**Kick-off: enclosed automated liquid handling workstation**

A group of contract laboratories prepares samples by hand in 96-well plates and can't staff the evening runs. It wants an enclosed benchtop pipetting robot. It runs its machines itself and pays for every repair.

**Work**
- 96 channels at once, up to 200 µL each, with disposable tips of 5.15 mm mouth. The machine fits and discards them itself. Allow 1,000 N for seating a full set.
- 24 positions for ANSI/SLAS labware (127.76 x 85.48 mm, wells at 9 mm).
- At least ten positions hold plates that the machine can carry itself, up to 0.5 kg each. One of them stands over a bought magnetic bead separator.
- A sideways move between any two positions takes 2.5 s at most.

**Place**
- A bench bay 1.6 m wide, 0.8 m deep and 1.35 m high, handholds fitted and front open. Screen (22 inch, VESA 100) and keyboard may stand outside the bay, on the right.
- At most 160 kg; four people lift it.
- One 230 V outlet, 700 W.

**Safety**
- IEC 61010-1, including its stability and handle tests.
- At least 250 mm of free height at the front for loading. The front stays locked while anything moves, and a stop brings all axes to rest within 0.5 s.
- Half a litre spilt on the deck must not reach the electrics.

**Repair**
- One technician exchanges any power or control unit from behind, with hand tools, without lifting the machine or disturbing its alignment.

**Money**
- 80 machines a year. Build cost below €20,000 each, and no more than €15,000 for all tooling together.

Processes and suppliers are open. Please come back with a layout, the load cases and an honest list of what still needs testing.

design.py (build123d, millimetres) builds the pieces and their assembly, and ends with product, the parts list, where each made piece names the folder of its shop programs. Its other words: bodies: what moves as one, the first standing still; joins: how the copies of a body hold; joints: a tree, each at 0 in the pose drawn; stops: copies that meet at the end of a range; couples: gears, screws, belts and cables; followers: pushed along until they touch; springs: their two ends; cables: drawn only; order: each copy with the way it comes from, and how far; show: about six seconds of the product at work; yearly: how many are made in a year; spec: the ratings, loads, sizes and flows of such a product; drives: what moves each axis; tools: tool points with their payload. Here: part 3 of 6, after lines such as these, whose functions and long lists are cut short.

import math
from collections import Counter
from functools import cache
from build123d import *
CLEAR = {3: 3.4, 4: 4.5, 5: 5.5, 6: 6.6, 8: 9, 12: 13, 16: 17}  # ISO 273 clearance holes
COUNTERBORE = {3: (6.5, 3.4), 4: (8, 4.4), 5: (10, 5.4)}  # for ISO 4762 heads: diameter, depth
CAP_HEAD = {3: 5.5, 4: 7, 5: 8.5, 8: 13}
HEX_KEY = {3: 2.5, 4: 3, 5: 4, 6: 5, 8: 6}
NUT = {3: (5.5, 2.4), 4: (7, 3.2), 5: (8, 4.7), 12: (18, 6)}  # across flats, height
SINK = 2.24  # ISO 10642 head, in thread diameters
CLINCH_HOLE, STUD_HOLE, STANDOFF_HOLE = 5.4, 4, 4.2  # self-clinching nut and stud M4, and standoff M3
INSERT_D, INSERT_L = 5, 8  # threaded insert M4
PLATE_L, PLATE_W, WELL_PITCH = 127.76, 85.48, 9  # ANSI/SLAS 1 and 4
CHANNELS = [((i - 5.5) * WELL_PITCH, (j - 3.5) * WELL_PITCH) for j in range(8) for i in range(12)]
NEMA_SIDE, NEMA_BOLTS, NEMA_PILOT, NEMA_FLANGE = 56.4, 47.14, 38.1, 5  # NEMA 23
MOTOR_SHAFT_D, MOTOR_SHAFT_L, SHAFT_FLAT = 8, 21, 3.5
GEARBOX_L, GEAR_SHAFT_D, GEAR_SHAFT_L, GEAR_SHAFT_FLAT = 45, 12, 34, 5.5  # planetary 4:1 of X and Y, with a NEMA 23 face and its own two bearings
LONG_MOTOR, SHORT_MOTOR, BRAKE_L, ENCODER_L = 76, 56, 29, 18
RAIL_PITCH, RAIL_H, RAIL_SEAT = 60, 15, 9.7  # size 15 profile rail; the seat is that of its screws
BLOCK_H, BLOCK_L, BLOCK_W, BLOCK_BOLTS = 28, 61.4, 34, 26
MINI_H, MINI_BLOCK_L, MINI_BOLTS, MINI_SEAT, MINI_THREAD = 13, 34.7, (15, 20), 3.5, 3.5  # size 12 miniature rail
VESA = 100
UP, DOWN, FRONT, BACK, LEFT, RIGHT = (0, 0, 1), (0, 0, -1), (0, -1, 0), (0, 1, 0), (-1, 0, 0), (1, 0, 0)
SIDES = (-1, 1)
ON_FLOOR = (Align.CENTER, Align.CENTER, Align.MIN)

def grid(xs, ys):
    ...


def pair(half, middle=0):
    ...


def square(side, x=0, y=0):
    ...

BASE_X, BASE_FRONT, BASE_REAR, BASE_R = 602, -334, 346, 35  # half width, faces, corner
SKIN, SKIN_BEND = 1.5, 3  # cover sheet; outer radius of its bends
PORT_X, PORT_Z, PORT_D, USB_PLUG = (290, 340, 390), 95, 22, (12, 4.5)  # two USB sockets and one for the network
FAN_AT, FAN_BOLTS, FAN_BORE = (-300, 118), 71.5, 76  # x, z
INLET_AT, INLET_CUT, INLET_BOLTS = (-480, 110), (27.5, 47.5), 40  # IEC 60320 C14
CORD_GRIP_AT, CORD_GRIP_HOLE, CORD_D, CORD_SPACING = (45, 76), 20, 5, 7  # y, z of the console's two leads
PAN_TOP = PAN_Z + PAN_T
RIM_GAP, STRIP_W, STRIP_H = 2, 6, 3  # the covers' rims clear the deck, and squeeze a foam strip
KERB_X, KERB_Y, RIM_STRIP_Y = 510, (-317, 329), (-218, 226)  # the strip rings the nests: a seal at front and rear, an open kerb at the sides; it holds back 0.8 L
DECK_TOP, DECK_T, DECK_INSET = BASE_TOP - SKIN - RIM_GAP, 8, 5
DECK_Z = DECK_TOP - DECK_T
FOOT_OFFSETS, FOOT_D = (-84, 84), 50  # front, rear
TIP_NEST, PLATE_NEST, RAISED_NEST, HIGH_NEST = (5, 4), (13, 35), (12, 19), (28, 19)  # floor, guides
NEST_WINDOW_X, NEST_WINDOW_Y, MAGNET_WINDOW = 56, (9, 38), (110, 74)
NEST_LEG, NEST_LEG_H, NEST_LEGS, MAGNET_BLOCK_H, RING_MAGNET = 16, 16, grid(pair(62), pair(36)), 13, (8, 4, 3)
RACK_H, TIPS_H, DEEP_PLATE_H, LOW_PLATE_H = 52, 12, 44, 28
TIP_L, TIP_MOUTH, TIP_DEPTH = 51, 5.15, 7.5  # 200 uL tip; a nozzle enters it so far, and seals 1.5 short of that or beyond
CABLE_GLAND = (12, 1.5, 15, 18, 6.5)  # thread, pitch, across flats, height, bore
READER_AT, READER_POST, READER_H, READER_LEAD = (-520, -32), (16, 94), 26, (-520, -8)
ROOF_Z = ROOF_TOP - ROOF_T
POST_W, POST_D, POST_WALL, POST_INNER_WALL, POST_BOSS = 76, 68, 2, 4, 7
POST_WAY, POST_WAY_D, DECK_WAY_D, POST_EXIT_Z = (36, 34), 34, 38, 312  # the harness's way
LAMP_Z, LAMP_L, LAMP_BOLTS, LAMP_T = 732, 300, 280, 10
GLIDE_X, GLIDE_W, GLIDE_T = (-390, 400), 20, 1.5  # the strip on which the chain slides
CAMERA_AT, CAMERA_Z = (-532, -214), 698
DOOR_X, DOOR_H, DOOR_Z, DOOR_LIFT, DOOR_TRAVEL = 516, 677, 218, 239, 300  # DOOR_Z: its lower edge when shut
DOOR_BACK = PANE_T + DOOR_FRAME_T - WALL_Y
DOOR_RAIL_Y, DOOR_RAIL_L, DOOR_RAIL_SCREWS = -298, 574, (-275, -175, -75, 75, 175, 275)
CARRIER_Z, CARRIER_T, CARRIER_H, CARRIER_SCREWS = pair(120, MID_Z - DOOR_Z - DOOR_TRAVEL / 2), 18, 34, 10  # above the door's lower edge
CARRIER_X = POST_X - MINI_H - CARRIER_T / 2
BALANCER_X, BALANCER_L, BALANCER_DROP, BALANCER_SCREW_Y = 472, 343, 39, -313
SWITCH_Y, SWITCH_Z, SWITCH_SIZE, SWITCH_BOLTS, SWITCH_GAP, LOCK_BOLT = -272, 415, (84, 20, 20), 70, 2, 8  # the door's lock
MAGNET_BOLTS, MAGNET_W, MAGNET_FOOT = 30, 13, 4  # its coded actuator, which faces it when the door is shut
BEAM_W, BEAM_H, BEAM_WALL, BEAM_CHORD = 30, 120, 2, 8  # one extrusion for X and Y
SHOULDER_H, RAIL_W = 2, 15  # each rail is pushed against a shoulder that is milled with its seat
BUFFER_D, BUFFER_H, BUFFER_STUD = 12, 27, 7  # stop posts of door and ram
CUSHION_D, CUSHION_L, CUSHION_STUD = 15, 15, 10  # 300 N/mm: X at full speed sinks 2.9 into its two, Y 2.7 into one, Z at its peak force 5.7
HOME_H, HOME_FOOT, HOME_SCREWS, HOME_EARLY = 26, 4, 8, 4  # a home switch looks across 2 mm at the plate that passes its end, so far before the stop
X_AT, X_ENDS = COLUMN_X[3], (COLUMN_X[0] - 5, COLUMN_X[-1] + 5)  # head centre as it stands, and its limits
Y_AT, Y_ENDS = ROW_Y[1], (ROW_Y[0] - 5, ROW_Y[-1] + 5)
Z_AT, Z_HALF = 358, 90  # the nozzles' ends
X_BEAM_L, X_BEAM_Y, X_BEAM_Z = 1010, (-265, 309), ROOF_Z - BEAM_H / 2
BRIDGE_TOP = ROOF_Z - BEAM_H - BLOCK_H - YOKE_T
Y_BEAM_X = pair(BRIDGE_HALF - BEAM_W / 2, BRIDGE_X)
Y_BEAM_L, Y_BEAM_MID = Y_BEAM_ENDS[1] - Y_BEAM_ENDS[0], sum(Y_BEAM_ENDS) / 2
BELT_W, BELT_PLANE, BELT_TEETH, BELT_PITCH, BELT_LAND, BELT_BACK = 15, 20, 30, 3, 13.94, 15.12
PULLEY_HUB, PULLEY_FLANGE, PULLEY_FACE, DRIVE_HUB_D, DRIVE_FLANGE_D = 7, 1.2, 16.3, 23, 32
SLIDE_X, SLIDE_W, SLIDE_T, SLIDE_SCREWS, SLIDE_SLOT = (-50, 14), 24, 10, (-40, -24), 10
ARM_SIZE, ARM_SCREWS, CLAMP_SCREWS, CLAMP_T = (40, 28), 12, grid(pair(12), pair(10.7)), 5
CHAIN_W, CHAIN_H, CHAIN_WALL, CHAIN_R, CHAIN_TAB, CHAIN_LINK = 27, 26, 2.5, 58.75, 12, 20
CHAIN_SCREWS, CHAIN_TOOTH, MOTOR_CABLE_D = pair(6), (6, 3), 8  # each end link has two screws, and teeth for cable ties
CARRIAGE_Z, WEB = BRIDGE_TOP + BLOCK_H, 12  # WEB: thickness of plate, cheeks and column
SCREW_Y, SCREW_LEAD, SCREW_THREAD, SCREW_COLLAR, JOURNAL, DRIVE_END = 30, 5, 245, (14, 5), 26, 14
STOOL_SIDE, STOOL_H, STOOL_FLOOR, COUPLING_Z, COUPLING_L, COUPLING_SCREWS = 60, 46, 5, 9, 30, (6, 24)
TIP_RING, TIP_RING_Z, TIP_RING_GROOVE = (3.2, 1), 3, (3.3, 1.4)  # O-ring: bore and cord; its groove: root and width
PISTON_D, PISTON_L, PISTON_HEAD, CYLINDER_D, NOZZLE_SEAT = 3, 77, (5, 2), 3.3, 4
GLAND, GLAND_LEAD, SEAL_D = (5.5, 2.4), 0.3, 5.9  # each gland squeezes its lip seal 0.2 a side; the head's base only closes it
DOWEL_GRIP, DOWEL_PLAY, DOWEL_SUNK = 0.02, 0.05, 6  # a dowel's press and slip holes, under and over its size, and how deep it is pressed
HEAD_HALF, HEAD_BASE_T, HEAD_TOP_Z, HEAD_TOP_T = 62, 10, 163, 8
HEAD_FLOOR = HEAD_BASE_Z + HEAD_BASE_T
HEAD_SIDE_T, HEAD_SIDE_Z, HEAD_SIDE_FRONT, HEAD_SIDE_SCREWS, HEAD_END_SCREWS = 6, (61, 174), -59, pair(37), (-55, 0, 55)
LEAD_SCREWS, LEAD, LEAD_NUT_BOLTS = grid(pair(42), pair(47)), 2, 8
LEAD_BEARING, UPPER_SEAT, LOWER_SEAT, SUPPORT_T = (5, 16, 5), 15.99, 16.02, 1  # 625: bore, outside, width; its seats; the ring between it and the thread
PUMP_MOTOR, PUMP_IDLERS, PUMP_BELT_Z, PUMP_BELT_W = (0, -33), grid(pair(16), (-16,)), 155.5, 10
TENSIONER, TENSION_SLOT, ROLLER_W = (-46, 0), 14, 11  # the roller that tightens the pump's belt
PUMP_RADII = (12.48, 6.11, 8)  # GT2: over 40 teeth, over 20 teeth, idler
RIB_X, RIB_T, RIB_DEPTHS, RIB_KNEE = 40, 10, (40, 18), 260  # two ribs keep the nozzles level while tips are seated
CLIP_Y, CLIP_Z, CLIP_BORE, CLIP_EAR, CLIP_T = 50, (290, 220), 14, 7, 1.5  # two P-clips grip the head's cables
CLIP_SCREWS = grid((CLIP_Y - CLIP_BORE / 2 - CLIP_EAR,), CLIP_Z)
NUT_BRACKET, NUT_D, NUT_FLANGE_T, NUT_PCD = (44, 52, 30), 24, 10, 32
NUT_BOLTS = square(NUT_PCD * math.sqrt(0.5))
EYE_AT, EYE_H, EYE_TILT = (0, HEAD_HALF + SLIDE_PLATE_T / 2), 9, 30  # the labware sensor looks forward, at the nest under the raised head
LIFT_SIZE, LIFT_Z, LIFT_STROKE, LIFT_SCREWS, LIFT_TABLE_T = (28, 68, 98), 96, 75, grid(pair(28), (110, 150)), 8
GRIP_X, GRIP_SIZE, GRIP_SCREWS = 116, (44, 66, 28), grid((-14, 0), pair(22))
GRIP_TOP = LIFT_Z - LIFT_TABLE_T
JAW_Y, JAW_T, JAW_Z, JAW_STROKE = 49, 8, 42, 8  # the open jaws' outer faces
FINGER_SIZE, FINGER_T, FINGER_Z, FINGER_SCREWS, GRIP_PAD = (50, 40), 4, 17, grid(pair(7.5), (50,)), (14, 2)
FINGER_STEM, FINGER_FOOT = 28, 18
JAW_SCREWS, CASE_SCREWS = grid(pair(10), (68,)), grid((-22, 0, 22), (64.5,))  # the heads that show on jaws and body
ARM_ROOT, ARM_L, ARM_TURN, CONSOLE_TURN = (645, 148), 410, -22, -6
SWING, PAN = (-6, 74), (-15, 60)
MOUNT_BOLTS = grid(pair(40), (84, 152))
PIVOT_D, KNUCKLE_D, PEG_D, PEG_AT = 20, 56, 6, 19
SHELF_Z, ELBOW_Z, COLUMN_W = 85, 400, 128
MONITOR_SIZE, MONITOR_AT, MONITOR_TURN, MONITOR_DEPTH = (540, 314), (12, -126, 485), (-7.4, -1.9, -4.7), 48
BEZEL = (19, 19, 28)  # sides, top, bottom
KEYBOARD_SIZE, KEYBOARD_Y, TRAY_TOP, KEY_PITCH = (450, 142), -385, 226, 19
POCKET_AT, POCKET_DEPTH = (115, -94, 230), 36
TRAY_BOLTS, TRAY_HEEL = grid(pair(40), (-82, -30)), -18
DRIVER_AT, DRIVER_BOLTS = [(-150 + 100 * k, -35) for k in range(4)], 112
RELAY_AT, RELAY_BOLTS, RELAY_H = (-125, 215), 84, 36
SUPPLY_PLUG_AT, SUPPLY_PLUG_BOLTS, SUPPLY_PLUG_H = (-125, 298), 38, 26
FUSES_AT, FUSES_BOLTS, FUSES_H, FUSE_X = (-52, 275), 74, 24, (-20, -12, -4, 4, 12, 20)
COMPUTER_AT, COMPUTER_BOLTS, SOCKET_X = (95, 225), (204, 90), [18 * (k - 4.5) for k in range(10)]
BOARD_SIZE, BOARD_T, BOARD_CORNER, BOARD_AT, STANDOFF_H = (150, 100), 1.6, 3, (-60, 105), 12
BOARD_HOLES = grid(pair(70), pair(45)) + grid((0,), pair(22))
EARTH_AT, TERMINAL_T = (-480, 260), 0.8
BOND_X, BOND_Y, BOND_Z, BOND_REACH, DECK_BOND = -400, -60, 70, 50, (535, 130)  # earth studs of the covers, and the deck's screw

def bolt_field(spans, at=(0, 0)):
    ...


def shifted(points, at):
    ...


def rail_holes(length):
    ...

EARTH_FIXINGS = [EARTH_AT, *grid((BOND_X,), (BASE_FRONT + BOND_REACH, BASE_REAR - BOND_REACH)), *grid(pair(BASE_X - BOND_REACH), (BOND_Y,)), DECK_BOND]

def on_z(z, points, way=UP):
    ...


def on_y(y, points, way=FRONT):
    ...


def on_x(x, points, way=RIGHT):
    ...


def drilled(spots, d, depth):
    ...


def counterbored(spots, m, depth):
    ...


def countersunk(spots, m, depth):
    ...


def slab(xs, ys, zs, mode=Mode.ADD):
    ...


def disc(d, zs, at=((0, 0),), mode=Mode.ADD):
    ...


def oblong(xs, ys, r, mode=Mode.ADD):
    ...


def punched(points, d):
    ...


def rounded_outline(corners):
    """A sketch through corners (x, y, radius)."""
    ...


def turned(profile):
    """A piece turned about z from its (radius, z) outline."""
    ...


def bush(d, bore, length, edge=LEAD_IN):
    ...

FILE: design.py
def make_finger():
    """Drawn flat: y is the head's z."""
    (w, h), foot = FINGER_SIZE, FINGER_Z + FINGER_FOOT
    half = [(w / 2, FINGER_Z, 2), (w / 2, foot, 2), (FINGER_STEM / 2, foot, 2), (FINGER_STEM / 2, FINGER_Z + h, 2)]
    with BuildPart() as finger:
        extrude(rounded_outline(half + [(-x, y, r) for x, y, r in half[::-1]]), amount=FINGER_T)
        countersunk(on_z(FINGER_T, FINGER_SCREWS), 4, FINGER_T)
    return finger.part


def make_control_board():
    with BuildPart() as board:
        with BuildSketch():
            RectangleRounded(*BOARD_SIZE, BOARD_CORNER)
            punched(BOARD_HOLES, 3.2)
        extrude(amount=BOARD_T)
    return board.part


# ================================================================ standard parts
def hexagon(across, zs, mode=Mode.ADD):
    with BuildSketch(Plane.XY.offset(zs[0])) as section:
        RegularPolygon(across / 2, 6, major_radius=False)
    extrude(section.sketch, amount=zs[1] - zs[0], mode=mode)


@cache
def make_screw(kind, m, length):
    r, tip = m / 2, [(0, -length), (0.38 * m, -length), (m / 2, 0.12 * m - length)]
    head, top, key = {
        "Cap": ([(r, 0), (CAP_HEAD.get(m, 0) / 2, 0), (CAP_HEAD.get(m, 0) / 2, 0.9 * m), (0.45 * CAP_HEAD.get(m, 0), m)], m, 1),
        "Button": ([(r, 0), (0.95 * m, 0), (0.95 * m, 0.08 * m), (0.78 * m, 0.33 * m), (0.42 * m, 0.55 * m)], 0.55 * m, 0.8),
        "Countersunk": ([(r, (1 - SINK) * r), (SINK * r, 0)], 0, 0.8),
        "Set": ([(r, 0)], 0, 0.66),
    }[kind]
    with BuildPart() as screw:
        add(turned(tip + head + [(0, top)]))
        hexagon(key * HEX_KEY[m], (top - 0.45 * m, top), Mode.SUBTRACT)
    return screw.part


def hex_nut(m, across, height):
    with BuildPart() as nut:
        hexagon(across, (0, height))
        Hole(m / 2)
    return nut.part


def make_nut(m):
    return hex_nut(m, *NUT[m])


def make_nylon_nut():
    with BuildPart() as nut:
        add(make_nut(4))
        disc(6.4, (NUT[4][1], 5))
        Hole(2)
    return nut.part


def make_clinch_nut():
    return turned([(2, -0.9), (CLINCH_HOLE / 2, -0.9), (CLINCH_HOLE / 2, 0), (3.95, 0), (3.95, 2), (2, 2)])


def make_clinch_standoff():
    return turned([(1.5, 0), (STANDOFF_HOLE / 2, 0), (STANDOFF_HOLE / 2, STANDOFF_H), (1.5, STANDOFF_H)])


def make_insert():
    return turned([(2, -INSERT_L), (INSERT_D / 2, -INSERT_L), (INSERT_D / 2, 0), (2, 0)])


def make_dowel(d, length):
    return bush(d, 0, length, d / 10)


def make_standoff(m, height, stud=6):
    """Without a stud it is tapped at both ends."""
    with BuildPart() as standoff:
        hexagon(NUT[m][0], (0, height))
        if stud:
            disc(m, (-stud, 0))
        else:
            drilled(on_z(0, [(0, 0)], DOWN), m, 2 * m)
        drilled(on_z(height, [(0, 0)]), m, 2 * m)
    return standoff.part


def make_ring(bore, outside, width):
    return bush(outside, bore, width, 0.2)


def make_lead_bearing_inner_ring():
    bore, _, width = LEAD_BEARING
    with BuildPart() as ring:
        add(make_ring(bore, 8.5, width))
        add(turned([(4, 1.75), (5, 1.75), (5, width - 1.75), (4, width - 1.75)]), mode=Mode.SUBTRACT)  # raceway
    return ring.part


def make_lead_bearing_outer_ring():
    _, outside, width = LEAD_BEARING
    with BuildPart() as ring:
        add(make_ring(8.6, outside, width))
        disc(9, pair(0.73, width / 2))
        Hole(8.1 / 2)
    return ring.part


def make_seal():
    """Drawn free, on the gland's floor. Its jacket presses on the gland's wall and holds it there with 4 N; the lip lies on the piston."""
    r, outside, h = PISTON_D / 2, SEAL_D / 2, GLAND[1]
    jacket, web = outside - 0.65, h - 0.8
    return turned([(r, 0.5), (r + 0.25, 0.4), (r + 0.5, web), (jacket, web), (jacket, 0), (outside - 0.3, 0), (outside, 0.5), (outside, h), (r + 0.15, h), (r + 0.15, web)])


def make_tip_ring():
    bore, cord = TIP_RING
    with BuildPart() as ring:
        Torus((bore + cord) / 2, cord / 2)
    return ring.part

def make_cushion():
    r = CUSHION_D / 2
    return turned([(0, -CUSHION_STUD), (2.5, -CUSHION_STUD), (2.5, 0), (r, 0), (r, CUSHION_L - 1), (r - 1, CUSHION_L), (0, CUSHION_L)])


def make_deck_seal():
    with BuildPart() as seal:
        with BuildSketch():
            oblong(pair(KERB_X), KERB_Y, 1)
            oblong(pair(KERB_X - STRIP_W), (KERB_Y[0] + STRIP_W, KERB_Y[1] - STRIP_W), 1, Mode.SUBTRACT)
        extrude(amount=STRIP_H)
    return seal.part


def make_rim_strip():
    with BuildPart() as strip:
        slab(pair(STRIP_W / 2), RIM_STRIP_Y, (0, STRIP_H))
    return strip.part


def make_foot():
    r = FOOT_D / 2
    with BuildPart() as foot:
        add(turned([(0, 0), (r, 0), (r, 7), (r - 2, 9), (9, 12), (6, 12), (6, 67), (5, 68), (0, 68)]))
        hexagon(14, (12, 20))
    return foot.part


def make_buffer():
    return turned([(0, -BUFFER_STUD), (2, -BUFFER_STUD), (2, 0), (BUFFER_D / 2, 0), (BUFFER_D / 2, BUFFER_H - 0.5), (BUFFER_D / 2 - 0.5, BUFFER_H), (0, BUFFER_H)])


def make_grommet(bore, hole, wall):
    r, b, lip = hole / 2, bore / 2, min(hole / 10, 2)
    return turned([(b, -wall - lip), (r + lip, -wall - lip), (r + lip, -wall), (r, -wall), (r, 0), (r + lip, 0), (r + lip, lip), (b, lip)])


def make_cable_bush():
    r, barb = POST_WAY_D / 2, -POST_WALL - 0.4
    return turned([(r - 1, barb - 2), (r - 0.3, barb - 2), (r + 0.3, barb), (r, barb), (r, 0), (r + 2, 0), (r + 2, 1.5), (r - 1, 1.5)])


def make_cable_gland():
    """Screwed into the deck. Drawn open; its cap squeezes the seal onto the cable."""
    m, _, across, height, bore = CABLE_GLAND
    with BuildPart() as gland:
        hexagon(across, (0, height))
        disc(m, (-DECK_T, 0))
        Hole(bore / 2)
    return gland.part


def make_cord_grip():
    with BuildPart() as grip:
        add(make_grommet(0, CORD_GRIP_HOLE, SKIN))
        disc(CORD_GRIP_HOLE - 2, (-12, -SKIN))
        disc(CORD_D, (-12, 3), grid(pair(CORD_SPACING / 2), (0,)), Mode.SUBTRACT)
    return grip.part


def make_cable_clip(bore):
    """Its tab is screwed down on z = 0; the cables run along y."""
    r, reach = bore / 2 + CLIP_T, bore / 2 + CLIP_EAR
    with BuildPart() as clip:
        with BuildSketch(Plane.XZ):
            with Locations((reach, r)):
                Circle(r)
            Polygon((-6, 0), (reach, 0), (reach, 2 * CLIP_T), (-6, 2 * CLIP_T), align=None)
            punched([(reach, r)], bore)
        extrude(amount=5, both=True)
        drilled(on_z(2 * CLIP_T, [(0, 0)]), CLEAR[4], 2 * CLIP_T)
    return clip.part


def make_glide_strip():
    with BuildPart() as strip:
        slab(GLIDE_X, (0, GLIDE_W), (0, GLIDE_T))
    return strip.part


def make_stud(m, length):
    return turned([(0, 0), (m / 2, 0), (m / 2, length - 0.12 * m), (0.38 * m, length), (0, length)])


def make_ring_terminal():
    with BuildPart() as lug:
        disc(8, (0, TERMINAL_T))
        slab((0, 9), pair(2), (0, TERMINAL_T))
        with Locations((12, 0, 2.2)):
            Cylinder(2.2, 9, rotation=(0, 90, 0))
        Hole(4.3 / 2)
    return lug.part


# ================================================================ guides and drives, bought
def rail_section(w, h, waist, play=0):
    w, waist = w / 2 + play, waist / 2 + play
    half = [(w, -play), (w, 0.45 * h), (waist, 0.58 * h), (waist, 0.68 * h), (w, 0.8 * h), (w, h + play)]
    return Plane.YZ * rounded_outline([(x, y, 0) for x, y in half] + [(-x, y, 0) for x, y in half[::-1]])


def make_rail(length):
    with BuildPart() as rail:
        extrude(rail_section(RAIL_W, RAIL_H, 11), amount=length / 2, both=True)
        holes = on_z(RAIL_H, grid(rail_holes(length), (0,)))
        drilled(holes, CLEAR[4], RAIL_H)
        drilled(holes, 7.5, RAIL_H - RAIL_SEAT)
    return rail.part


def make_rail_block():
    with BuildPart() as block:
        slab(pair(19.7), pair(BLOCK_W / 2), (4.3, BLOCK_H))
        slab(pair(BLOCK_L / 2), pair(BLOCK_W / 2 - 0.5), (4.3, BLOCK_H - 1))  # end caps with wipers
        extrude(rail_section(RAIL_W, RAIL_H, 11, 0.05), amount=BLOCK_L, both=True, mode=Mode.SUBTRACT)
        drilled(on_z(BLOCK_H, square(BLOCK_BOLTS)), 4, 5)
    return block.part


def make_door_rail():
    with BuildPart() as rail:
        extrude(rail_section(12, 8, 10), amount=DOOR_RAIL_L / 2, both=True)
        holes = on_z(8, grid(range(DOOR_RAIL_SCREWS[0], DOOR_RAIL_SCREWS[-1] + 1, 25), (0,)))
        drilled(holes, 3.5, 8)
        drilled(holes, 6, 8 - MINI_SEAT)
    return rail.part


def make_door_block():
    with BuildPart() as block:
        slab(pair(10.85), pair(13.5), (3, MINI_H))
        slab(pair(MINI_BLOCK_L / 2), pair(13), (3, MINI_H - 0.5))
        extrude(rail_section(12, 8, 10, 0.05), amount=MINI_BLOCK_L, both=True, mode=Mode.SUBTRACT)
        drilled(on_z(MINI_H, bolt_field(MINI_BOLTS)), 3, MINI_THREAD)
    return block.part


def make_motor(length, shaft=MOTOR_SHAFT_D):
    """Flange on z = 0, body below."""
    with BuildPart() as motor:
        with BuildSketch():
            Rectangle(NEMA_SIDE, NEMA_SIDE)
            with Locations(square(NEMA_SIDE)):
                RectangleRounded(19, 19, 4.7, mode=Mode.SUBTRACT)
        extrude(amount=-length)
        with BuildSketch():
            RectangleRounded(NEMA_SIDE, NEMA_SIDE, 4)
            punched(square(NEMA_BOLTS), 5.1)
        extrude(amount=-NEMA_FLANGE)
        disc(NEMA_PILOT, (0, 1.6))
        disc(shaft + 0.1, (-20, 2), mode=Mode.SUBTRACT)
    return motor.part


def make_geared_motor(length):
    with BuildPart() as motor:
        add(make_motor(GEARBOX_L + length, GEAR_SHAFT_D))
        with BuildSketch(Plane.XY.offset(-NEMA_FLANGE)):  # the gearbox is round
            Circle(NEMA_SIDE)
            Circle(NEMA_SIDE / 2 - 1, mode=Mode.SUBTRACT)
        extrude(amount=NEMA_FLANGE - GEARBOX_L, mode=Mode.SUBTRACT)
    return motor.part


def make_motor_shaft(d=MOTOR_SHAFT_D, length=MOTOR_SHAFT_L, flat=SHAFT_FLAT):
    r = d / 2
    with BuildPart() as shaft:
        add(turned([(0, -19.9), (r, -19.9), (r, length - 0.5), (r - 0.5, length), (0, length)]))
        slab(pair(d), (flat, d), (3, length), Mode.SUBTRACT)
    return shaft.part


def make_gear_shaft():
    return make_motor_shaft(GEAR_SHAFT_D, GEAR_SHAFT_L, GEAR_SHAFT_FLAT)


def make_encoder():
    with BuildPart() as encoder:
        with BuildSketch():
            RegularPolygon(25, 8, major_radius=False, rotation=22.5)
        extrude(amount=-ENCODER_L)
        slab((-31, -20), pair(10), (-14, -3))  # keyed plug for motor and encoder
    return encoder.part


def make_brake():
    with BuildPart() as brake:
        disc(54, (-BRAKE_L, -8))
        disc(46, (-8, 0))
    return brake.part


def toothed_wheel(radius, teeth, depth, flange_d, hub_d, face, bore):
    """Hub on z = 0, then flange, teeth and flange; the set screw points along y."""
    hub = PULLEY_HUB if hub_d else 0
    z0, z1 = hub + PULLEY_FLANGE, hub + PULLEY_FLANGE + face
    with BuildPart() as wheel:
        with BuildSketch(Plane.XY.offset(z0)):
            Circle(radius)
            with PolarLocations(radius, teeth):
                Rectangle(2 * depth, 1.5 * depth, mode=Mode.SUBTRACT)
        extrude(amount=face)
        disc(flange_d, (hub, z0))
        disc(flange_d, (z1, z1 + PULLEY_FLANGE))
        if hub:
            disc(hub_d, (0, hub))
            drilled(on_y(hub_d / 2, [(0, hub / 2)], BACK), 4, hub_d / 2)
        disc(bore, (0, z1 + PULLEY_FLANGE), mode=Mode.SUBTRACT)
    return wheel.part


def make_drive_pulley():
    return toothed_wheel(BELT_LAND, BELT_TEETH, 1.28, DRIVE_FLANGE_D, DRIVE_HUB_D, PULLEY_FACE, GEAR_SHAFT_D)


def make_idler_wheel():
    return toothed_wheel(BELT_LAND, BELT_TEETH, 1.28, DRIVE_FLANGE_D, 0, PULLEY_FACE, 6.06)


def make_screw_pulley():
    return toothed_wheel(PUMP_RADII[0], 40, 0.75, 28, 16, PUMP_BELT_W + 0.6, 8)


def make_pump_pulley():
    return toothed_wheel(PUMP_RADII[1], 20, 0.75, 16, 16, PUMP_BELT_W + 0.6, MOTOR_SHAFT_D)


def idler_stud(m, thread, collar, wheel):
    top = collar + wheel + 0.2
    with BuildPart() as stud:
        add(turned([(0, -thread), (m / 2, -thread), (m / 2, 0), (4.5, 0), (4.5, collar - 0.1), (3, collar - 0.1), (3, top), (4.5, top), (4.5, top + 2), (0, top + 2)]))
        hexagon(3, (top - 1, top + 2), Mode.SUBTRACT)
    return stud.part


def make_idler_stud():
    return idler_stud(5, 9, BELT_PLANE - SLIDE_T - PULLEY_FACE / 2 - PULLEY_FLANGE, PULLEY_FACE + 2 * PULLEY_FLANGE)


def make_roller_stud(thread):
    return idler_stud(4, thread, HEAD_TOP_Z - PUMP_BELT_Z - ROLLER_W / 2, ROLLER_W)


def make_roller():
    return bush(2 * PUMP_RADII[2], 6.06, ROLLER_W, 0.3)


def make_belt(span):
    with BuildPart() as belt:  # its two ends meet in the clamp; drawn closed and without teeth
        with BuildSketch():
            SlotCenterToCenter(span, 2 * BELT_BACK)
            SlotCenterToCenter(span, 2 * BELT_LAND, mode=Mode.SUBTRACT)
        extrude(amount=BELT_W / 2, both=True)
    return belt.part


def belt_path(wheels):
    """The face inside a belt that runs anticlockwise round wheels (x, y, radius); on a negative radius it runs with its back."""
    spans = []
    for (ax, ay, ra), (bx, by, rb) in zip(wheels, wheels[1:] + wheels[:1]):
        a, b = Vector(ax, ay), Vector(bx, by)
        turn = math.atan2(by - ay, bx - ax) - math.asin((rb - ra) / (b - a).length)
        way, out = Vector(math.cos(turn), math.sin(turn)), Vector(math.sin(turn), -math.cos(turn))
        spans.append((a + out * ra, b + out * rb, way))
    with BuildSketch() as inside:
        with BuildLine():
            for (start, end, way), following in zip(spans, spans[1:] + spans[:1]):
                Line(start, end)
                TangentArc(end, following[0], tangent=way)
        make_face()
    return inside.sketch


def make_pump_belt():
    (big, small, idler), t, (a, b, c, d) = PUMP_RADII, 0.63, LEAD_SCREWS
    wheels = [(*a, big), (*PUMP_IDLERS[0], -idler - t), (*PUMP_MOTOR, small), (*PUMP_IDLERS[1], -idler - t), (*b, big), (*d, big), (*c, big), (*TENSIONER, -idler - t)]
    with BuildPart() as belt:  # its teeth are left off
        with BuildSketch():
            add(belt_path([(x, y, r + t) for x, y, r in wheels]))
            add(belt_path(wheels), mode=Mode.SUBTRACT)
        extrude(amount=PUMP_BELT_W / 2, both=True)
    return belt.part


def make_belt_clamp():
    with BuildPart() as clamp:  # the teeth in its channel are left off
        slab(pair(ARM_SIZE[0] / 2), pair(ARM_SIZE[1] / 2), (-CLAMP_T, 0))
        slab(pair(ARM_SIZE[0]), pair(BELT_W / 2 + 0.2), (BELT_LAND - BELT_BACK, 0), Mode.SUBTRACT)
        drilled(on_z(0, CLAMP_SCREWS), CLEAR[3], CLAMP_T)
    return clamp.part


def make_ball_screw():
    """Its collar's face lies on z = 0, the thread below."""
    end, (collar, thick) = JOURNAL + DRIVE_END, SCREW_COLLAR
    with BuildPart() as screw:
        add(turned([(0, -SCREW_THREAD), (5.4, -SCREW_THREAD), (6, 0.6 - SCREW_THREAD), (6, -thick), (collar / 2, -thick), (collar / 2, 0), (5, 0), (5, JOURNAL), (4, JOURNAL), (4, end - 0.5), (3.5, end), (0, end)]))
        slab(pair(5), (-5, -SHAFT_FLAT), (JOURNAL + 2, end), Mode.SUBTRACT)
    return screw.part


def make_ball_nut():
    with BuildPart() as nut:
        with BuildSketch():
            Circle(20)
            Rectangle(40, 30, mode=Mode.INTERSECT)
            punched(NUT_BOLTS, CLEAR[4])
        extrude(amount=NUT_FLANGE_T)
        disc(NUT_D, (-NUT_BRACKET[2], 0))
        Hole(6.05)
    return nut.part


def make_lock_nut():
    with BuildPart() as nut:
        disc(14.5, (0, 2))
        hexagon(16, (2, 8))
        Hole(5)
    return nut.part


def make_coupling():
    with BuildPart() as coupling:
        add(bush(20, MOTOR_SHAFT_D, COUPLING_L))
        with BuildSketch(Plane.XY.offset(11)):  # the bellows
            Circle(10)
            Circle(8.5, mode=Mode.SUBTRACT)
        extrude(amount=COUPLING_L - 22, mode=Mode.SUBTRACT)
        drilled(on_y(-10, grid((0,), COUPLING_SCREWS)), 4, 10)
    return coupling.part


def make_lead_screw():
    """Its lower bearing ends at z = 0; a support ring lies between each bearing and the thread."""
    length, (bore, _, width) = HEAD_TOP_Z - HEAD_FLOOR, LEAD_BEARING
    r, low, high = (bore + 0.005) / 2, SUPPORT_T, length - SUPPORT_T  # k5 journals
    with BuildPart() as screw:
        add(turned([(0, -width), (r - 0.3, -width), (r, 0.3 - width), (r, low), (4, low), (4, high), (r, high), (r, length + width - 0.3), (r - 0.3, length + width), (0, length + width)]))
        slab(pair(5), (SHAFT_FLAT, 5), (length - 21, length - 14), Mode.SUBTRACT)
    return screw.part


def make_lead_nut():
    with BuildPart() as nut:
        disc(22, (0, 3.5))
        disc(10.2, (-22, 0))  # with its sprung second half
        Hole(4.03)
        drilled(on_z(3.5, grid(pair(LEAD_NUT_BOLTS), (0,))), CLEAR[3], 3.5)
    return nut.part


def make_chain_end(w=CHAIN_W, h=CHAIN_H, gliding=False):
    """End link of a drag chain: its tab lies on z = 0, and the chain leaves toward +x. The gliding one is screwed on from below."""
    screws, (length, width) = grid(CHAIN_SCREWS, (0,)), CHAIN_TOOTH
    with BuildPart() as end:
        with BuildSketch(Plane.YZ.offset(CHAIN_TAB)):
            oblong(pair(w / 2), (0, h), 1)
            oblong(pair(w / 2 - CHAIN_WALL), (CHAIN_WALL, h - CHAIN_WALL), 1, Mode.SUBTRACT)
        extrude(amount=CHAIN_LINK)
        slab(pair(CHAIN_TAB), pair(w / 2 - 1), (0, CHAIN_WALL))
        if gliding:
            countersunk(on_z(0, screws, DOWN), 4, CHAIN_WALL)
        else:
            drilled(on_z(CHAIN_WALL, screws), CLEAR[4], CHAIN_WALL)
            for y in (-2 * width, 0, 2 * width):
                slab((-CHAIN_TAB - length, -CHAIN_TAB), pair(width / 2, y), (CHAIN_WALL / 2, CHAIN_WALL))
    return end.part


def make_balancer_tube():
    with BuildPart() as tube:
        disc(14, (-BALANCER_L, 0))
        disc(5.1, (-BALANCER_L, -14), mode=Mode.SUBTRACT)
        drilled(on_z(0, [(0, 0)]), 5, 10)
    return tube.part


def make_balancer_rod(side):
    """Its foot is screwed to the lower carrier, on z = 0."""
    reach, screw = CARRIER_X - CARRIER_T / 2 - BALANCER_X, BALANCER_SCREW_Y - DOOR_RAIL_Y
    with BuildPart() as rod:
        disc(5, (-BALANCER_DROP, 290))
        slab((-side * 6, side * reach), (screw - 7, 6), (-BALANCER_DROP - 4, -BALANCER_DROP))
        slab((side * (reach - 4), side * reach), (screw - 7, 6), (-BALANCER_DROP, 8))
        drilled(on_x(side * reach, [(screw, 0)], (side, 0, 0)), CLEAR[4], 4)
    return rod.part


# ================================================================ gripper, bought; in the head's coordinates
LIFT_X = HEAD_HALF + HEAD_SIDE_T + LIFT_SIZE[0] / 2
LIFT_RODS, LIFT_ROD_D, LIFT_GLAND = grid((LIFT_X,), pair(14)), 8, 14
PINION_D, PINION_SHAFT, RACK_W, PINION_W = 12, (4, 16), 8, 10  # pitch circle; the motor's shaft; the teeth are left off
RACK_X, RACK_Z = (PINION_D + RACK_W) / 2 + 0.1, GRIP_TOP - GRIP_SIZE[2] / 2


def make_lift_body():
    """Motor, screw and driver are inside; each guide rod's collar runs between two stops."""
    w, d, h = LIFT_SIZE
    with BuildPart() as body:
        with BuildSketch(Plane.XY.offset(LIFT_Z)):
            oblong(pair(w / 2, LIFT_X), pair(d / 2), 2)
        extrude(amount=h)
        disc(LIFT_ROD_D + 0.06, (LIFT_Z, LIFT_Z + LIFT_GLAND), LIFT_RODS, Mode.SUBTRACT)
        disc(LIFT_ROD_D + 4.06, (LIFT_Z + LIFT_GLAND, LIFT_Z + LIFT_GLAND + LIFT_STROKE + 5), LIFT_RODS, Mode.SUBTRACT)
        counterbored(on_x(LIFT_X + w / 2, LIFT_SCREWS), 4, w)
        slab(pair(7, LIFT_X), (d / 2, d / 2 + 5), (LIFT_Z + 54, LIFT_Z + 76))  # keyed sockets, in and on
    return body.part


def make_lift_table():
    collar = LIFT_Z + LIFT_GLAND + LIFT_STROKE
    with BuildPart() as table:
        with BuildSketch(Plane.XY.offset(GRIP_TOP)):
            oblong((LIFT_X - 11, GRIP_X + 8), pair(GRIP_SIZE[1] / 2 - 3), 3)
            punched(shifted(GRIP_SCREWS, (GRIP_X, 0)), CLEAR[4])
        extrude(amount=LIFT_TABLE_T)
        disc(LIFT_ROD_D, (LIFT_Z, collar), LIFT_RODS)
        disc(LIFT_ROD_D + 4, (collar, collar + 5), LIFT_RODS)
    return table.part


def screw_heads(spots):
    """A unit's own screws, flush in their counterbores; drawn as one with it"""
    drilled(spots, COUNTERBORE[3][0], 1)
    with Locations(spots):
        Cylinder(CAP_HEAD[3] / 2, 1, align=(Align.CENTER, Align.CENTER, Align.MAX))
    drilled(spots, HEX_KEY[3], 1.5)


def make_gripper_body():
    """About its own middle. Motor and driver are inside; each jaw's rack runs between two stops."""
    w, d, h = GRIP_SIZE
    with BuildPart() as body:
        with BuildSketch(Plane.XY.offset(GRIP_TOP)):
            RectangleRounded(w, d, 3)
        extrude(amount=-h)
        for side in SIDES:
            way = pair(RACK_W / 2 + 0.03, side * RACK_X)
            slab(way, (-side * (10 + JAW_STROKE), side * d), pair(PINION_W / 2 + 0.03, RACK_Z), Mode.SUBTRACT)
            slab(way, (-side * (10 + JAW_STROKE), -side * 5), (RACK_Z - 8.03, RACK_Z), Mode.SUBTRACT)
        disc(PINION_D + 1, pair(PINION_W / 2 + 0.03, RACK_Z), mode=Mode.SUBTRACT)
        disc(PINION_SHAFT[0] + 0.06, pair(PINION_SHAFT[1] / 2 + 0.5, RACK_Z), mode=Mode.SUBTRACT)
        drilled(on_z(GRIP_TOP, GRIP_SCREWS), 4, 7)
        slab((w / 2, w / 2 + 4), pair(6), pair(5, RACK_Z))  # keyed socket
        screw_heads(on_x(w / 2, CASE_SCREWS))
    return body.part


def make_gripper_pinion():
    with BuildPart() as pinion:
        disc(PINION_D, pair(PINION_W / 2, RACK_Z))
        disc(PINION_SHAFT[0], pair(PINION_SHAFT[1] / 2, RACK_Z))
    return pinion.part


def make_gripper_jaw():
    """The rear one, open."""
    with BuildPart() as jaw:
        slab(pair(FINGER_SIZE[0] / 2), (JAW_Y - JAW_T, JAW_Y), (JAW_Z, GRIP_TOP - 2))
        slab(pair(RACK_W / 2, RACK_X), (-10, JAW_Y - JAW_T), pair(PINION_W / 2, RACK_Z))
        slab(pair(RACK_W / 2, RACK_X), (-10, -5), (RACK_Z - 8, RACK_Z))
        drilled(on_y(JAW_Y, FINGER_SCREWS, BACK), 4, JAW_T)
        screw_heads(on_y(JAW_Y, JAW_SCREWS, BACK))
    return jaw.part


def make_grip_pad():
    h, t = GRIP_PAD
    with BuildPart() as pad:
        with BuildSketch():
            oblong(pair(FINGER_SIZE[0] / 2), (FINGER_Z, FINGER_Z + h), 2)
        extrude(amount=-t)
    return pad.part


# ================================================================ electrics, bought
def make_home_switch():
    """Senses from its upper end; what it senses passes along x."""
    with BuildPart() as switch:
        slab(pair(4), pair(4.5), (0, HOME_H))
        slab(pair(4), pair(HOME_SCREWS + 3), (0, HOME_FOOT))
        drilled(on_z(HOME_FOOT, grid((0,), pair(HOME_SCREWS))), CLEAR[3], HOME_FOOT)
    return switch.part


def make_labware_sensor():
    with BuildPart() as sensor:
        with BuildSketch():
            oblong(pair(7), (-6, 32), 3)
        extrude(amount=-EYE_H)
        counterbored(on_z(-EYE_H, [(0, 0)], DOWN), 3, EYE_H)
        with Locations(Pos(0, 22, -EYE_H) * Rot(-EYE_TILT, 0, 0)):  # lens
            Cylinder(3.5, 4.2)
    return sensor.part


def screwed_block(size, bolts, m):
    with BuildPart() as block:
        with BuildSketch():
            RectangleRounded(*size[:2], 2)
            punched(grid(pair(bolts / 2), (0,)), CLEAR[m])
        extrude(amount=size[2])
    return block.part


def make_door_switch():
    """Its bolt comes out of the face on top, into the actuator; drawn withdrawn"""
    with BuildPart() as switch:
        add(screwed_block(SWITCH_SIZE, SWITCH_BOLTS, 3))
        drilled(on_z(SWITCH_SIZE[2], grid(pair(SWITCH_BOLTS / 2), (0,))), *COUNTERBORE[3])
        drilled(on_z(SWITCH_SIZE[2], [(0, 0)]), LOCK_BOLT, 0.5)
    return switch.part


def make_door_magnet():
    reach = SWITCH_Y - DOOR_BACK
    with BuildPart() as magnet:
        add(screwed_block((40, MAGNET_W, MAGNET_FOOT), MAGNET_BOLTS, 3))
        Box(20, MAGNET_W, reach + SWITCH_SIZE[1] / 2, align=ON_FLOOR)
        drilled(on_y(-MAGNET_W / 2, [(0, reach)]), LOCK_BOLT + 4, MAGNET_W)  # for the bolt, with 2 mm of play all round
    return magnet.part


def make_lamp():
    with BuildPart() as lamp:
        add(screwed_block((LAMP_L, 20, LAMP_T), LAMP_BOLTS, 3))
        with BuildSketch(Plane.XY.offset(LAMP_T)):
            SlotOverall(LAMP_BOLTS - 20, 14)
        extrude(amount=5)
    return lamp.part


def make_camera():
    drop = CAMERA_Z - ROOF_Z
    with BuildPart() as camera:
        disc(22, (drop + 50, 0))
        disc(58, (drop + 24, drop + 50))
        with Locations((0, 0, drop + 25)):
            Sphere(25)
        drilled(on_z(0, [(0, 0)]), 5, 10)
    return camera.part


def make_reader():
    with BuildPart() as reader:
        with BuildSketch():
            oblong(pair(19), (-30, 16), 4)
        extrude(amount=READER_H)
        slab((18, 19), (-22, 6), (7, 19), Mode.SUBTRACT)  # window
        counterbored(on_z(READER_H, [(0, 0)]), 5, READER_H)
    return reader.part


def make_button(d, contacts=(0,)):
    with BuildPart() as button:
        add(turned([(0, -28), (d / 2 - 1, -28), (d / 2 - 1, -16), (d / 2, -16), (d / 2, 0), (d / 2 + 1.5, 0), (d / 2 + 1.5, 1.4), (d / 2 + 0.7, 2.2),
                    (0.39 * d, 2.2), (0.39 * d, 1.2), (0.36 * d, 1.2), (0.36 * d, 2.5), (0, 2.5)]))
        for x, y in grid(pair(4), contacts):
            slab(pair(0.3, x), pair(1.4, y), (-35, -28))
    return button.part


def make_button_nut(d):
    return hex_nut(d, d + 3, 3)


def make_port(opening):
    """A panel coupler; opening: the socket's width and height."""
    r = PORT_D / 2
    with BuildPart() as port:
        add(turned([(0, -30), (r - 1, -30), (r - 1, -16), (r, -16), (r, 0), (r + 2, 0), (r + 2, 2), (0, 2)]))
        slab(pair(opening[0] / 2), pair(opening[1] / 2), (-10, 2), Mode.SUBTRACT)
    return port.part


def make_receiver():
    with BuildPart() as receiver:
        slab(*[pair(side / 2) for side in USB_PLUG], (-10, 2))
        slab(pair(7), pair(3), (2, 8))
    return receiver.part


def make_supply(size, bolts, m, depth):
    """Screw terminals at +x."""
    length, width, height = size
    with BuildPart() as supply:
        Box(*size, align=ON_FLOOR)
        slab((length / 2 - 17, length / 2), pair(width / 2 - 2), (18, height), Mode.SUBTRACT)
        with Locations([(length / 2 - 9, 9.5 * (k + 0.5), 18) for k in range(-4, 4)]):
            Box(14, 1.2, 8, align=ON_FLOOR)
        with Locations((-15, 0, height)), GridLocations(9, 1, int(length / 14), 1):
            Box(4, width - 30, 2, mode=Mode.SUBTRACT)  # vents
        drilled(on_z(0, bolts, DOWN), m, depth)
    return supply.part


def flanged_case(size, flange, holes):
    with BuildPart() as case:
        Box(*size, align=ON_FLOOR)
        Box(*flange, 3, align=ON_FLOOR)
        drilled(on_z(3, holes), CLEAR[4], 3)
    return case.part


def make_driver():
    with BuildPart() as driver:
        add(flanged_case((76, 100, 34), (76, 122), grid((0,), pair(DRIVER_BOLTS / 2))))
        for ys in ((-44, -8), (2, 44)):  # plugs: power and motor; step, direction and encoder
            slab((22, 36), ys, (34, 44))
    return driver.part


def make_relay():
    """Terminals on both shoulders; those at +y plug in."""
    with BuildPart() as relay:
        add(flanged_case((70, 70, RELAY_H), (70, 94), grid((0,), pair(RELAY_BOLTS / 2))))
        slab(pair(35), pair(20), (RELAY_H, RELAY_H + 9))
    return relay.part


def make_supply_plug():
    """Its half at +y pulls out upward."""
    with BuildPart() as block:
        add(flanged_case((44, 26, SUPPLY_PLUG_H), (44, 48), grid((0,), pair(SUPPLY_PLUG_BOLTS / 2))))
        slab(pair(22), pair(0.5), (10, SUPPLY_PLUG_H), Mode.SUBTRACT)
    return block.part


def make_fuse_block():
    with BuildPart() as block:
        add(flanged_case((56, 60, FUSES_H), (56, 84), grid((0,), pair(FUSES_BOLTS / 2))))
        for x in FUSE_X:
            slab(pair(2.5, x), pair(9.5), (FUSES_H, FUSES_H + 8))
    return block.part


def make_computer():
    with BuildPart() as computer:
        add(flanged_case((190, 130, 44), (216, 110), bolt_field(COMPUTER_BOLTS)))
        with Locations((0, 0, 44)), GridLocations(10, 1, 19, 1):
            Box(3, 130, 10, align=ON_FLOOR)  # fins
        for x in SOCKET_X:  # all its sockets look to the rear
            slab(pair(7, x), (62, 65), (18, 26), Mode.SUBTRACT)
    return computer.part


def make_fan():
    with BuildPart() as fan:
        with BuildSketch():
            RectangleRounded(80, 80, 4)
            punched(square(FAN_BOLTS), CLEAR[4])
        extrude(amount=25)
        disc(FAN_BORE, (0, 25), mode=Mode.SUBTRACT)
        disc(35, (0, 23))
        slab(pair(39), pair(2), (0, 3))
        slab(pair(2), pair(39), (0, 3))
        for k in range(7):
            with Locations(Rot(0, 0, k * 360 / 7) * Pos(26, 0, 13) * Rot(45, 0, 0)):
                Box(21, 18, 1.2)
    return fan.part


def make_inlet():
    with BuildPart() as inlet:
        with BuildSketch():
            RectangleRounded(31, 51.5, 2)
            SlotOverall(50, 10)
        extrude(amount=3)
        slab(pair(13.5), pair(23.5), (-34, 0))
        slab(pair(12), (-21, -5), (-14, 3), Mode.SUBTRACT)
        slab(pair(10), (8, 20), (3, 6))  # rocker
        countersunk(on_z(3, grid(pair(INLET_BOLTS / 2), (0,))), 3, 3)
    return inlet.part


# ================================================================ console, bought
def stop_groove(turns):
    """The arc in which a pivot's peg runs between its stops."""
    with BuildSketch() as groove:
        SlotArc(CenterArc((0, 0), PEG_AT, turns[0], turns[1] - turns[0], mode=Mode.PRIVATE), PEG_D + 0.02)
    return groove.sketch


def make_arm_mount():
    back = BASE_X - ARM_ROOT[0]
    with BuildPart() as mount:
        with BuildSketch(Plane.YZ.offset(back)):
            oblong(pair(50), (68, 166), 8)
        extrude(amount=8)
        slab((back, 0), pair(KNUCKLE_D / 2), (68, SHELF_Z))
        disc(KNUCKLE_D, (68, SHELF_Z))
        disc(PIVOT_D, (SHELF_Z, 170))
        with PolarLocations(PEG_AT, 1, ARM_TURN):
            disc(PEG_D, (SHELF_Z, SHELF_Z + 6))
        drilled(on_x(back + 8, MOUNT_BOLTS), CLEAR[8], 8)
    return mount.part


def make_console_arm():
    grooves = [Pos(0, 0, SHELF_Z) * stop_groove((-SWING[1], -SWING[0])), Pos(ARM_L, 0, ELBOW_Z) * stop_groove([CONSOLE_TURN - ARM_TURN + a for a in PAN])]
    with BuildPart() as arm:
        with BuildSketch(Plane.XZ):
            Polygon((12, SHELF_Z + 8), (ARM_L - 15, ELBOW_Z - 96), (ARM_L - 15, ELBOW_Z - 3), (12, 178), align=None)
        extrude(amount=24, both=True)
        fillet(arm.edges().filter_by(lambda e: e.length > 300), 9)
        disc(KNUCKLE_D, (SHELF_Z, 182))
        disc(KNUCKLE_D, (ELBOW_Z - 102, ELBOW_Z), [(ARM_L, 0)])
        disc(PIVOT_D + 0.06, (SHELF_Z, 172), mode=Mode.SUBTRACT)
        disc(PIVOT_D + 0.06, (ELBOW_Z - 90, ELBOW_Z), [(ARM_L, 0)], Mode.SUBTRACT)
        for groove in grooves:
            extrude(groove, amount=7, both=True, mode=Mode.SUBTRACT)
    return arm.part


MONITOR = Pos(MONITOR_AT) * Rot(0, 0, MONITOR_TURN[2]) * Rot(MONITOR_TURN[0], MONITOR_TURN[1], 0)
VESA_BOLTS = square(VESA, 0, MONITOR_SIZE[1] / 2)


def make_console_column():
    """Stands about the pan axis, and leans back."""
    low, high, half = (-98, TRAY_TOP), (0, 700), COLUMN_W / 2
    with BuildPart() as column:
        with BuildSketch(Plane.YZ):
            Polygon(low, (low[0] + 30, low[1]), (high[0] + 30, high[1]), high, align=None)
        extrude(amount=half, both=True)
        fillet(column.edges().filter_by(lambda e: e.length > 300), 7)
        slab(pair(half - 10), (low[0] + 15, TRAY_HEEL), (TRAY_TOP, TRAY_TOP + 18))  # foot, for the tray
        slab(pair(KNUCKLE_D / 2), (-50, 0), (ELBOW_Z, ELBOW_Z + 18))
        disc(KNUCKLE_D, (ELBOW_Z, ELBOW_Z + 18))
        disc(PIVOT_D, (ELBOW_Z - 88, ELBOW_Z))
        disc(PEG_D, (ELBOW_Z - 6, ELBOW_Z), [(PEG_AT, 0)])
        with Locations(MONITOR):
            slab(pair(58), (MONITOR_DEPTH, MONITOR_DEPTH + 3), pair(58, MONITOR_SIZE[1] / 2))  # VESA 100 plate
            slab(pair(26), (MONITOR_DEPTH + 3, MONITOR_DEPTH + 56), pair(26, MONITOR_SIZE[1] / 2))
        drilled([MONITOR * s for s in on_y(MONITOR_DEPTH + 3, VESA_BOLTS, BACK)], CLEAR[4], 3)
        drilled([MONITOR * s for s in on_y(MONITOR_DEPTH + 100, VESA_BOLTS, BACK)], 9, 90)  # for the driver
        with BuildSketch(Plane.XZ.offset(81)):  # badge
            oblong(pair(34), (272, 288), 3)
        extrude(amount=9)
        drilled(on_z(TRAY_TOP, TRAY_BOLTS, DOWN), 5, 16)
    return column.part


def make_keyboard_tray():
    half = [(222, -404, 22), (238, -180, 25), (70, -150, 10), (70, TRAY_HEEL, 4)]
    with BuildPart() as tray:
        with BuildSketch(Plane.XY.offset(TRAY_TOP)):
            add(rounded_outline(half + [(-x, y, r) for x, y, r in half[::-1]]))
        extrude(amount=-17)
        chamfer(tray.faces().sort_by(Axis.Z)[0].edges().filter_by(lambda e: e.center().Y < -100), 3)
        with BuildSketch(Plane.XY.offset(TRAY_TOP - 17)):  # the mouse tray, pushed in
            oblong((-132, 42), (-428, -230), 24)
        extrude(amount=-15)
        for x in pair(52):  # hinge cheeks
            with BuildSketch(Plane.YZ.offset(x)):
                Polygon((-165, TRAY_TOP), (-101, TRAY_TOP), (-101, TRAY_TOP + 38), (-150, TRAY_TOP + 22), align=None)
            extrude(amount=12, both=True)
        slab(pair(50), (-152, -104), (TRAY_TOP, TRAY_TOP + 18))
        counterbored(on_z(TRAY_TOP - 17, TRAY_BOLTS, DOWN), 5, 17)
    return tray.part


def make_holder():
    """A pocket beside the column: the right one takes the mouse."""
    inner = COLUMN_W / 2 - POCKET_AT[0]
    with BuildPart() as holder:
        with BuildSketch(Plane.XZ):
            add(rounded_outline([(inner, 0, 3), (32, 0, 14), (34, 66, 3), (-26, 66, 2), (-32, 73, 2), (inner, 73, 3)]))
        extrude(amount=-POCKET_DEPTH)
        slab(pair(29), (2.5, POCKET_DEPTH - 2.5), (10, 73), Mode.SUBTRACT)
    return holder.part


def make_mouse():
    with BuildPart() as mouse:
        with BuildSketch(Plane.XZ):
            oblong(pair(27), (0, 88), 18)
        extrude(amount=15, both=True)
        fillet(mouse.faces().sort_by(Axis.Y)[0].edges(), 12)
    return mouse.part


def screen_opening():
    (w, h), (side, top, bottom) = MONITOR_SIZE, BEZEL
    return pair(w / 2 - side), (bottom, h - top)


def make_monitor():
    (w, h), (xs, zs) = MONITOR_SIZE, screen_opening()
    with BuildPart() as monitor:
        with BuildSketch(Plane.XZ):
            oblong(pair(w / 2), (0, h), 6)
        extrude(amount=-16)
        for y, inset in ((16, 12), (MONITOR_DEPTH, 70)):
            with BuildSketch(Plane.XZ.offset(-y)):
                oblong(pair(w / 2 - inset), (inset, h - inset), 20)
        loft()
        slab(xs, (0, 4), zs, Mode.SUBTRACT)
        for x in range(155, 236, 20):  # keys
            slab(pair(5, x), (-1, 0), (5, 8))
        drilled(on_y(MONITOR_DEPTH, VESA_BOLTS, BACK), 4, 8)
    return monitor.part


def make_screen():
    xs, zs = [(low + 1, high - 1) for low, high in screen_opening()]
    with BuildPart() as screen:
        slab(xs, (1, 4), zs)
    return screen.part

def make_keyboard():
    (w, d), k, rise = KEYBOARD_SIZE, KEY_PITCH, 5
    main = [[1.25] * 3 + [6.25] + [1.25] * 4, [2.25] + [1] * 10 + [2.75], [1.75] + [1] * 11 + [2.25], [1.5] + [1] * 12 + [1.5], [1] * 13 + [2]]
    keys = [(sum(row[:i]), j, u) for j, row in enumerate(main) for i, u in enumerate(row)]  # column, row, width
    keys += [(x, 5.3, 1) for x in (0, 2, 3, 4, 5, 6.5, 7.5, 8.5, 9.5, 11, 12, 13, 14)] + [(16.3, 1, 1)]
    keys += [(x, y, 1) for x, y in grid((15.3, 16.3, 17.3), (0, 3, 4, 5.3)) + grid((18.6, 19.6, 20.6, 21.6), range(5))]
    with BuildPart() as keyboard:
        with BuildSketch(Plane.YZ):
            Polygon((5, 0), (d - 4, 0), (d, 15 + d * math.tan(math.radians(rise))), (0, 15), (0, 9), align=None)
        extrude(amount=w / 2, both=True)
        with BuildSketch():
            oblong(pair(w / 2), (0, d), 9)
        extrude(amount=40, mode=Mode.INTERSECT)
        with BuildSketch(Plane(Pos(-11.3 * k, 11, 15.5) * Rot(rise, 0, 0))):
            for x, y, u in keys:
                with Locations(((x + u / 2) * k, (y + 0.5) * k)):
                    Rectangle(u * k - 3, k - 3)
        extrude(amount=6)
    return keyboard.part


# ================================================================ labware
def well_plate(height):
    with BuildPart() as plate:
        with BuildSketch():
            RectangleRounded(PLATE_L, PLATE_W, 3.2)
        extrude(amount=2.5)
        with BuildSketch(Plane.XY.offset(2.5)):
            RectangleRounded(PLATE_L - 2, PLATE_W - 2, 3)
            with Locations(CHANNELS):
                Rectangle(8, 8, mode=Mode.SUBTRACT)
        extrude(amount=height - 2.5)
    return plate.part


def make_tip_rack():
    with BuildPart() as rack:
        with BuildSketch():
            RectangleRounded(PLATE_L, PLATE_W, 3.2)
        extrude(amount=24)
        with BuildSketch():
            RectangleRounded(PLATE_L - 3, PLATE_W - 3, 3)
        extrude(amount=RACK_H)
        slab(pair(55), pair(37), (2, RACK_H), Mode.SUBTRACT)
    return rack.part


def make_tips():
    point = TIPS_H - TIP_L
    tip = turned([(0.25, point), (0.45, point), (2.9, 0), (3.7, 0), (3.7, TIPS_H), (TIP_MOUTH / 2, TIPS_H), (TIP_MOUTH / 2 - 0.33, 0)])
    with BuildPart() as tips:
        with BuildSketch():
            RectangleRounded(118, 78, 3)
            punched(CHANNELS, 6.5)
        extrude(amount=4)
        with Locations(CHANNELS):
            add(tip)
    return tips.part


def make_magnet_block():
    outside, bore, height = RING_MAGNET
    with BuildPart() as block:
        with BuildSketch():
            RectangleRounded(88, 92, 3)
        extrude(amount=MAGNET_BLOCK_H)
        with BuildSketch(Plane.XY.offset(MAGNET_BLOCK_H)):
            RectangleRounded(*[side - 2 for side in MAGNET_WINDOW], 6)
        extrude(amount=RAISED_NEST[0] - height - 0.3)
        with BuildSketch(block.faces().sort_by(Axis.Z)[-1]):  # a ring magnet under each well
            with Locations(CHANNELS):
                Circle(outside / 2)
            punched(CHANNELS, bore)
        extrude(amount=height)
    return block.part


# ================================================================ where each copy stands
# Set screws, and all screws and nuts on the moving axes, go in with medium thread-locker; screws through the deck go in with sealant, and the rear posts stand in a bead of it.
PLACES, SETS, BODIES, THREADED, PRESSED = {}, {}, {"frame": []}, {}, []
SCREW_STANDARD = {"Cap": "ISO4762", "Button": "ISO7380", "Countersunk": "ISO10642", "Set": "ISO4026"}


def place(piece, body, *spots, tag=None):
    """Adds copies of a piece to a body; tag names the set for the order of assembly."""
    for spot in spots:
        PLACES.setdefault(piece, []).append(spot)
        name = f"{piece}-{len(PLACES[piece])}"
        BODIES.setdefault(body, []).append(name)
        SETS.setdefault(tag or piece, []).append((name, spot))


def fasten(tag, body, kind, m, length, spots, frame=Location()):
    piece = f"{kind} screw M{m}x{length}"
    THREADED[piece] = (kind, m, length)
    place(piece, body, *[frame * s for s in spots], tag=tag)


def dowel(tag, body, host, spots, frame=Location(), piece="Dowel", sunk=DOWEL_SUNK):
    """Dowels that are pressed into the copy host, at these spots on its face."""
    place(piece, body, *[frame * s * Pos(0, 0, -sunk) for s in spots], tag=tag)
    PRESSED.extend([name, host, "press"] for name, _ in SETS[tag][-len(spots):])


def set_at(origin, x, z):
    return Location(Plane(origin=origin, x_dir=x, z_dir=z))


def placed(piece, shape=None):
    shape = shape or make_screw(*THREADED[piece])
    return [spot * shape for spot in PLACES[piece]]


def raised(z, points):
    return [Pos(x, y, z) for x, y in points]


BRIDGE, CARRIAGE, HEAD = Pos(X_AT, 0, BRIDGE_TOP), Pos(X_AT, Y_AT, CARRIAGE_Z), Pos(X_AT, Y_AT, Z_AT)
DOOR_EDGE = DOOR_Z + DOOR_LIFT
X_BEAMS = [set_at((0, y + BEAM_W / 2, X_BEAM_Z), RIGHT, BACK) for y in X_BEAM_Y]
Y_BEAMS = [BRIDGE * set_at((x - BEAM_W / 2, Y_BEAM_MID, -BEAM_H / 2), FRONT, LEFT) for x in Y_BEAM_X]
CONSOLE_ARM = Pos(*ARM_ROOT) * Rot(0, 0, ARM_TURN)
CONSOLE = CONSOLE_ARM * Pos(ARM_L, 0, 0) * Rot(0, 0, CONSOLE_TURN - ARM_TURN)
FLIP = Rot(180, 0, 0)
PAN_LUGS = [set_at((*at, PAN_TOP), way, UP) for at, way in zip(EARTH_FIXINGS, (BACK, RIGHT, RIGHT, BACK, BACK, LEFT))]
COVER_LUGS = {"Front cover": set_at((BOND_X, BASE_FRONT + SKIN, BOND_Z), RIGHT, BACK), "Rear cover": set_at((BOND_X, BASE_REAR - SKIN, BOND_Z), RIGHT, FRONT),
              "Left cover": set_at((SKIN - BASE_X, BOND_Y, BOND_Z), BACK, RIGHT), "Right cover": set_at((BASE_X - SKIN, BOND_Y, BOND_Z), BACK, LEFT)}
DECK_LUG = set_at((*DECK_BOND, DECK_Z), LEFT, DOWN)
PORTS = [set_at((x, BASE_REAR, PORT_Z), LEFT, BACK) for x in PORT_X]
CLIPS = [HEAD * set_at((RIB_X + RIB_T / 2, *at), BACK, RIGHT) for at in CLIP_SCREWS]
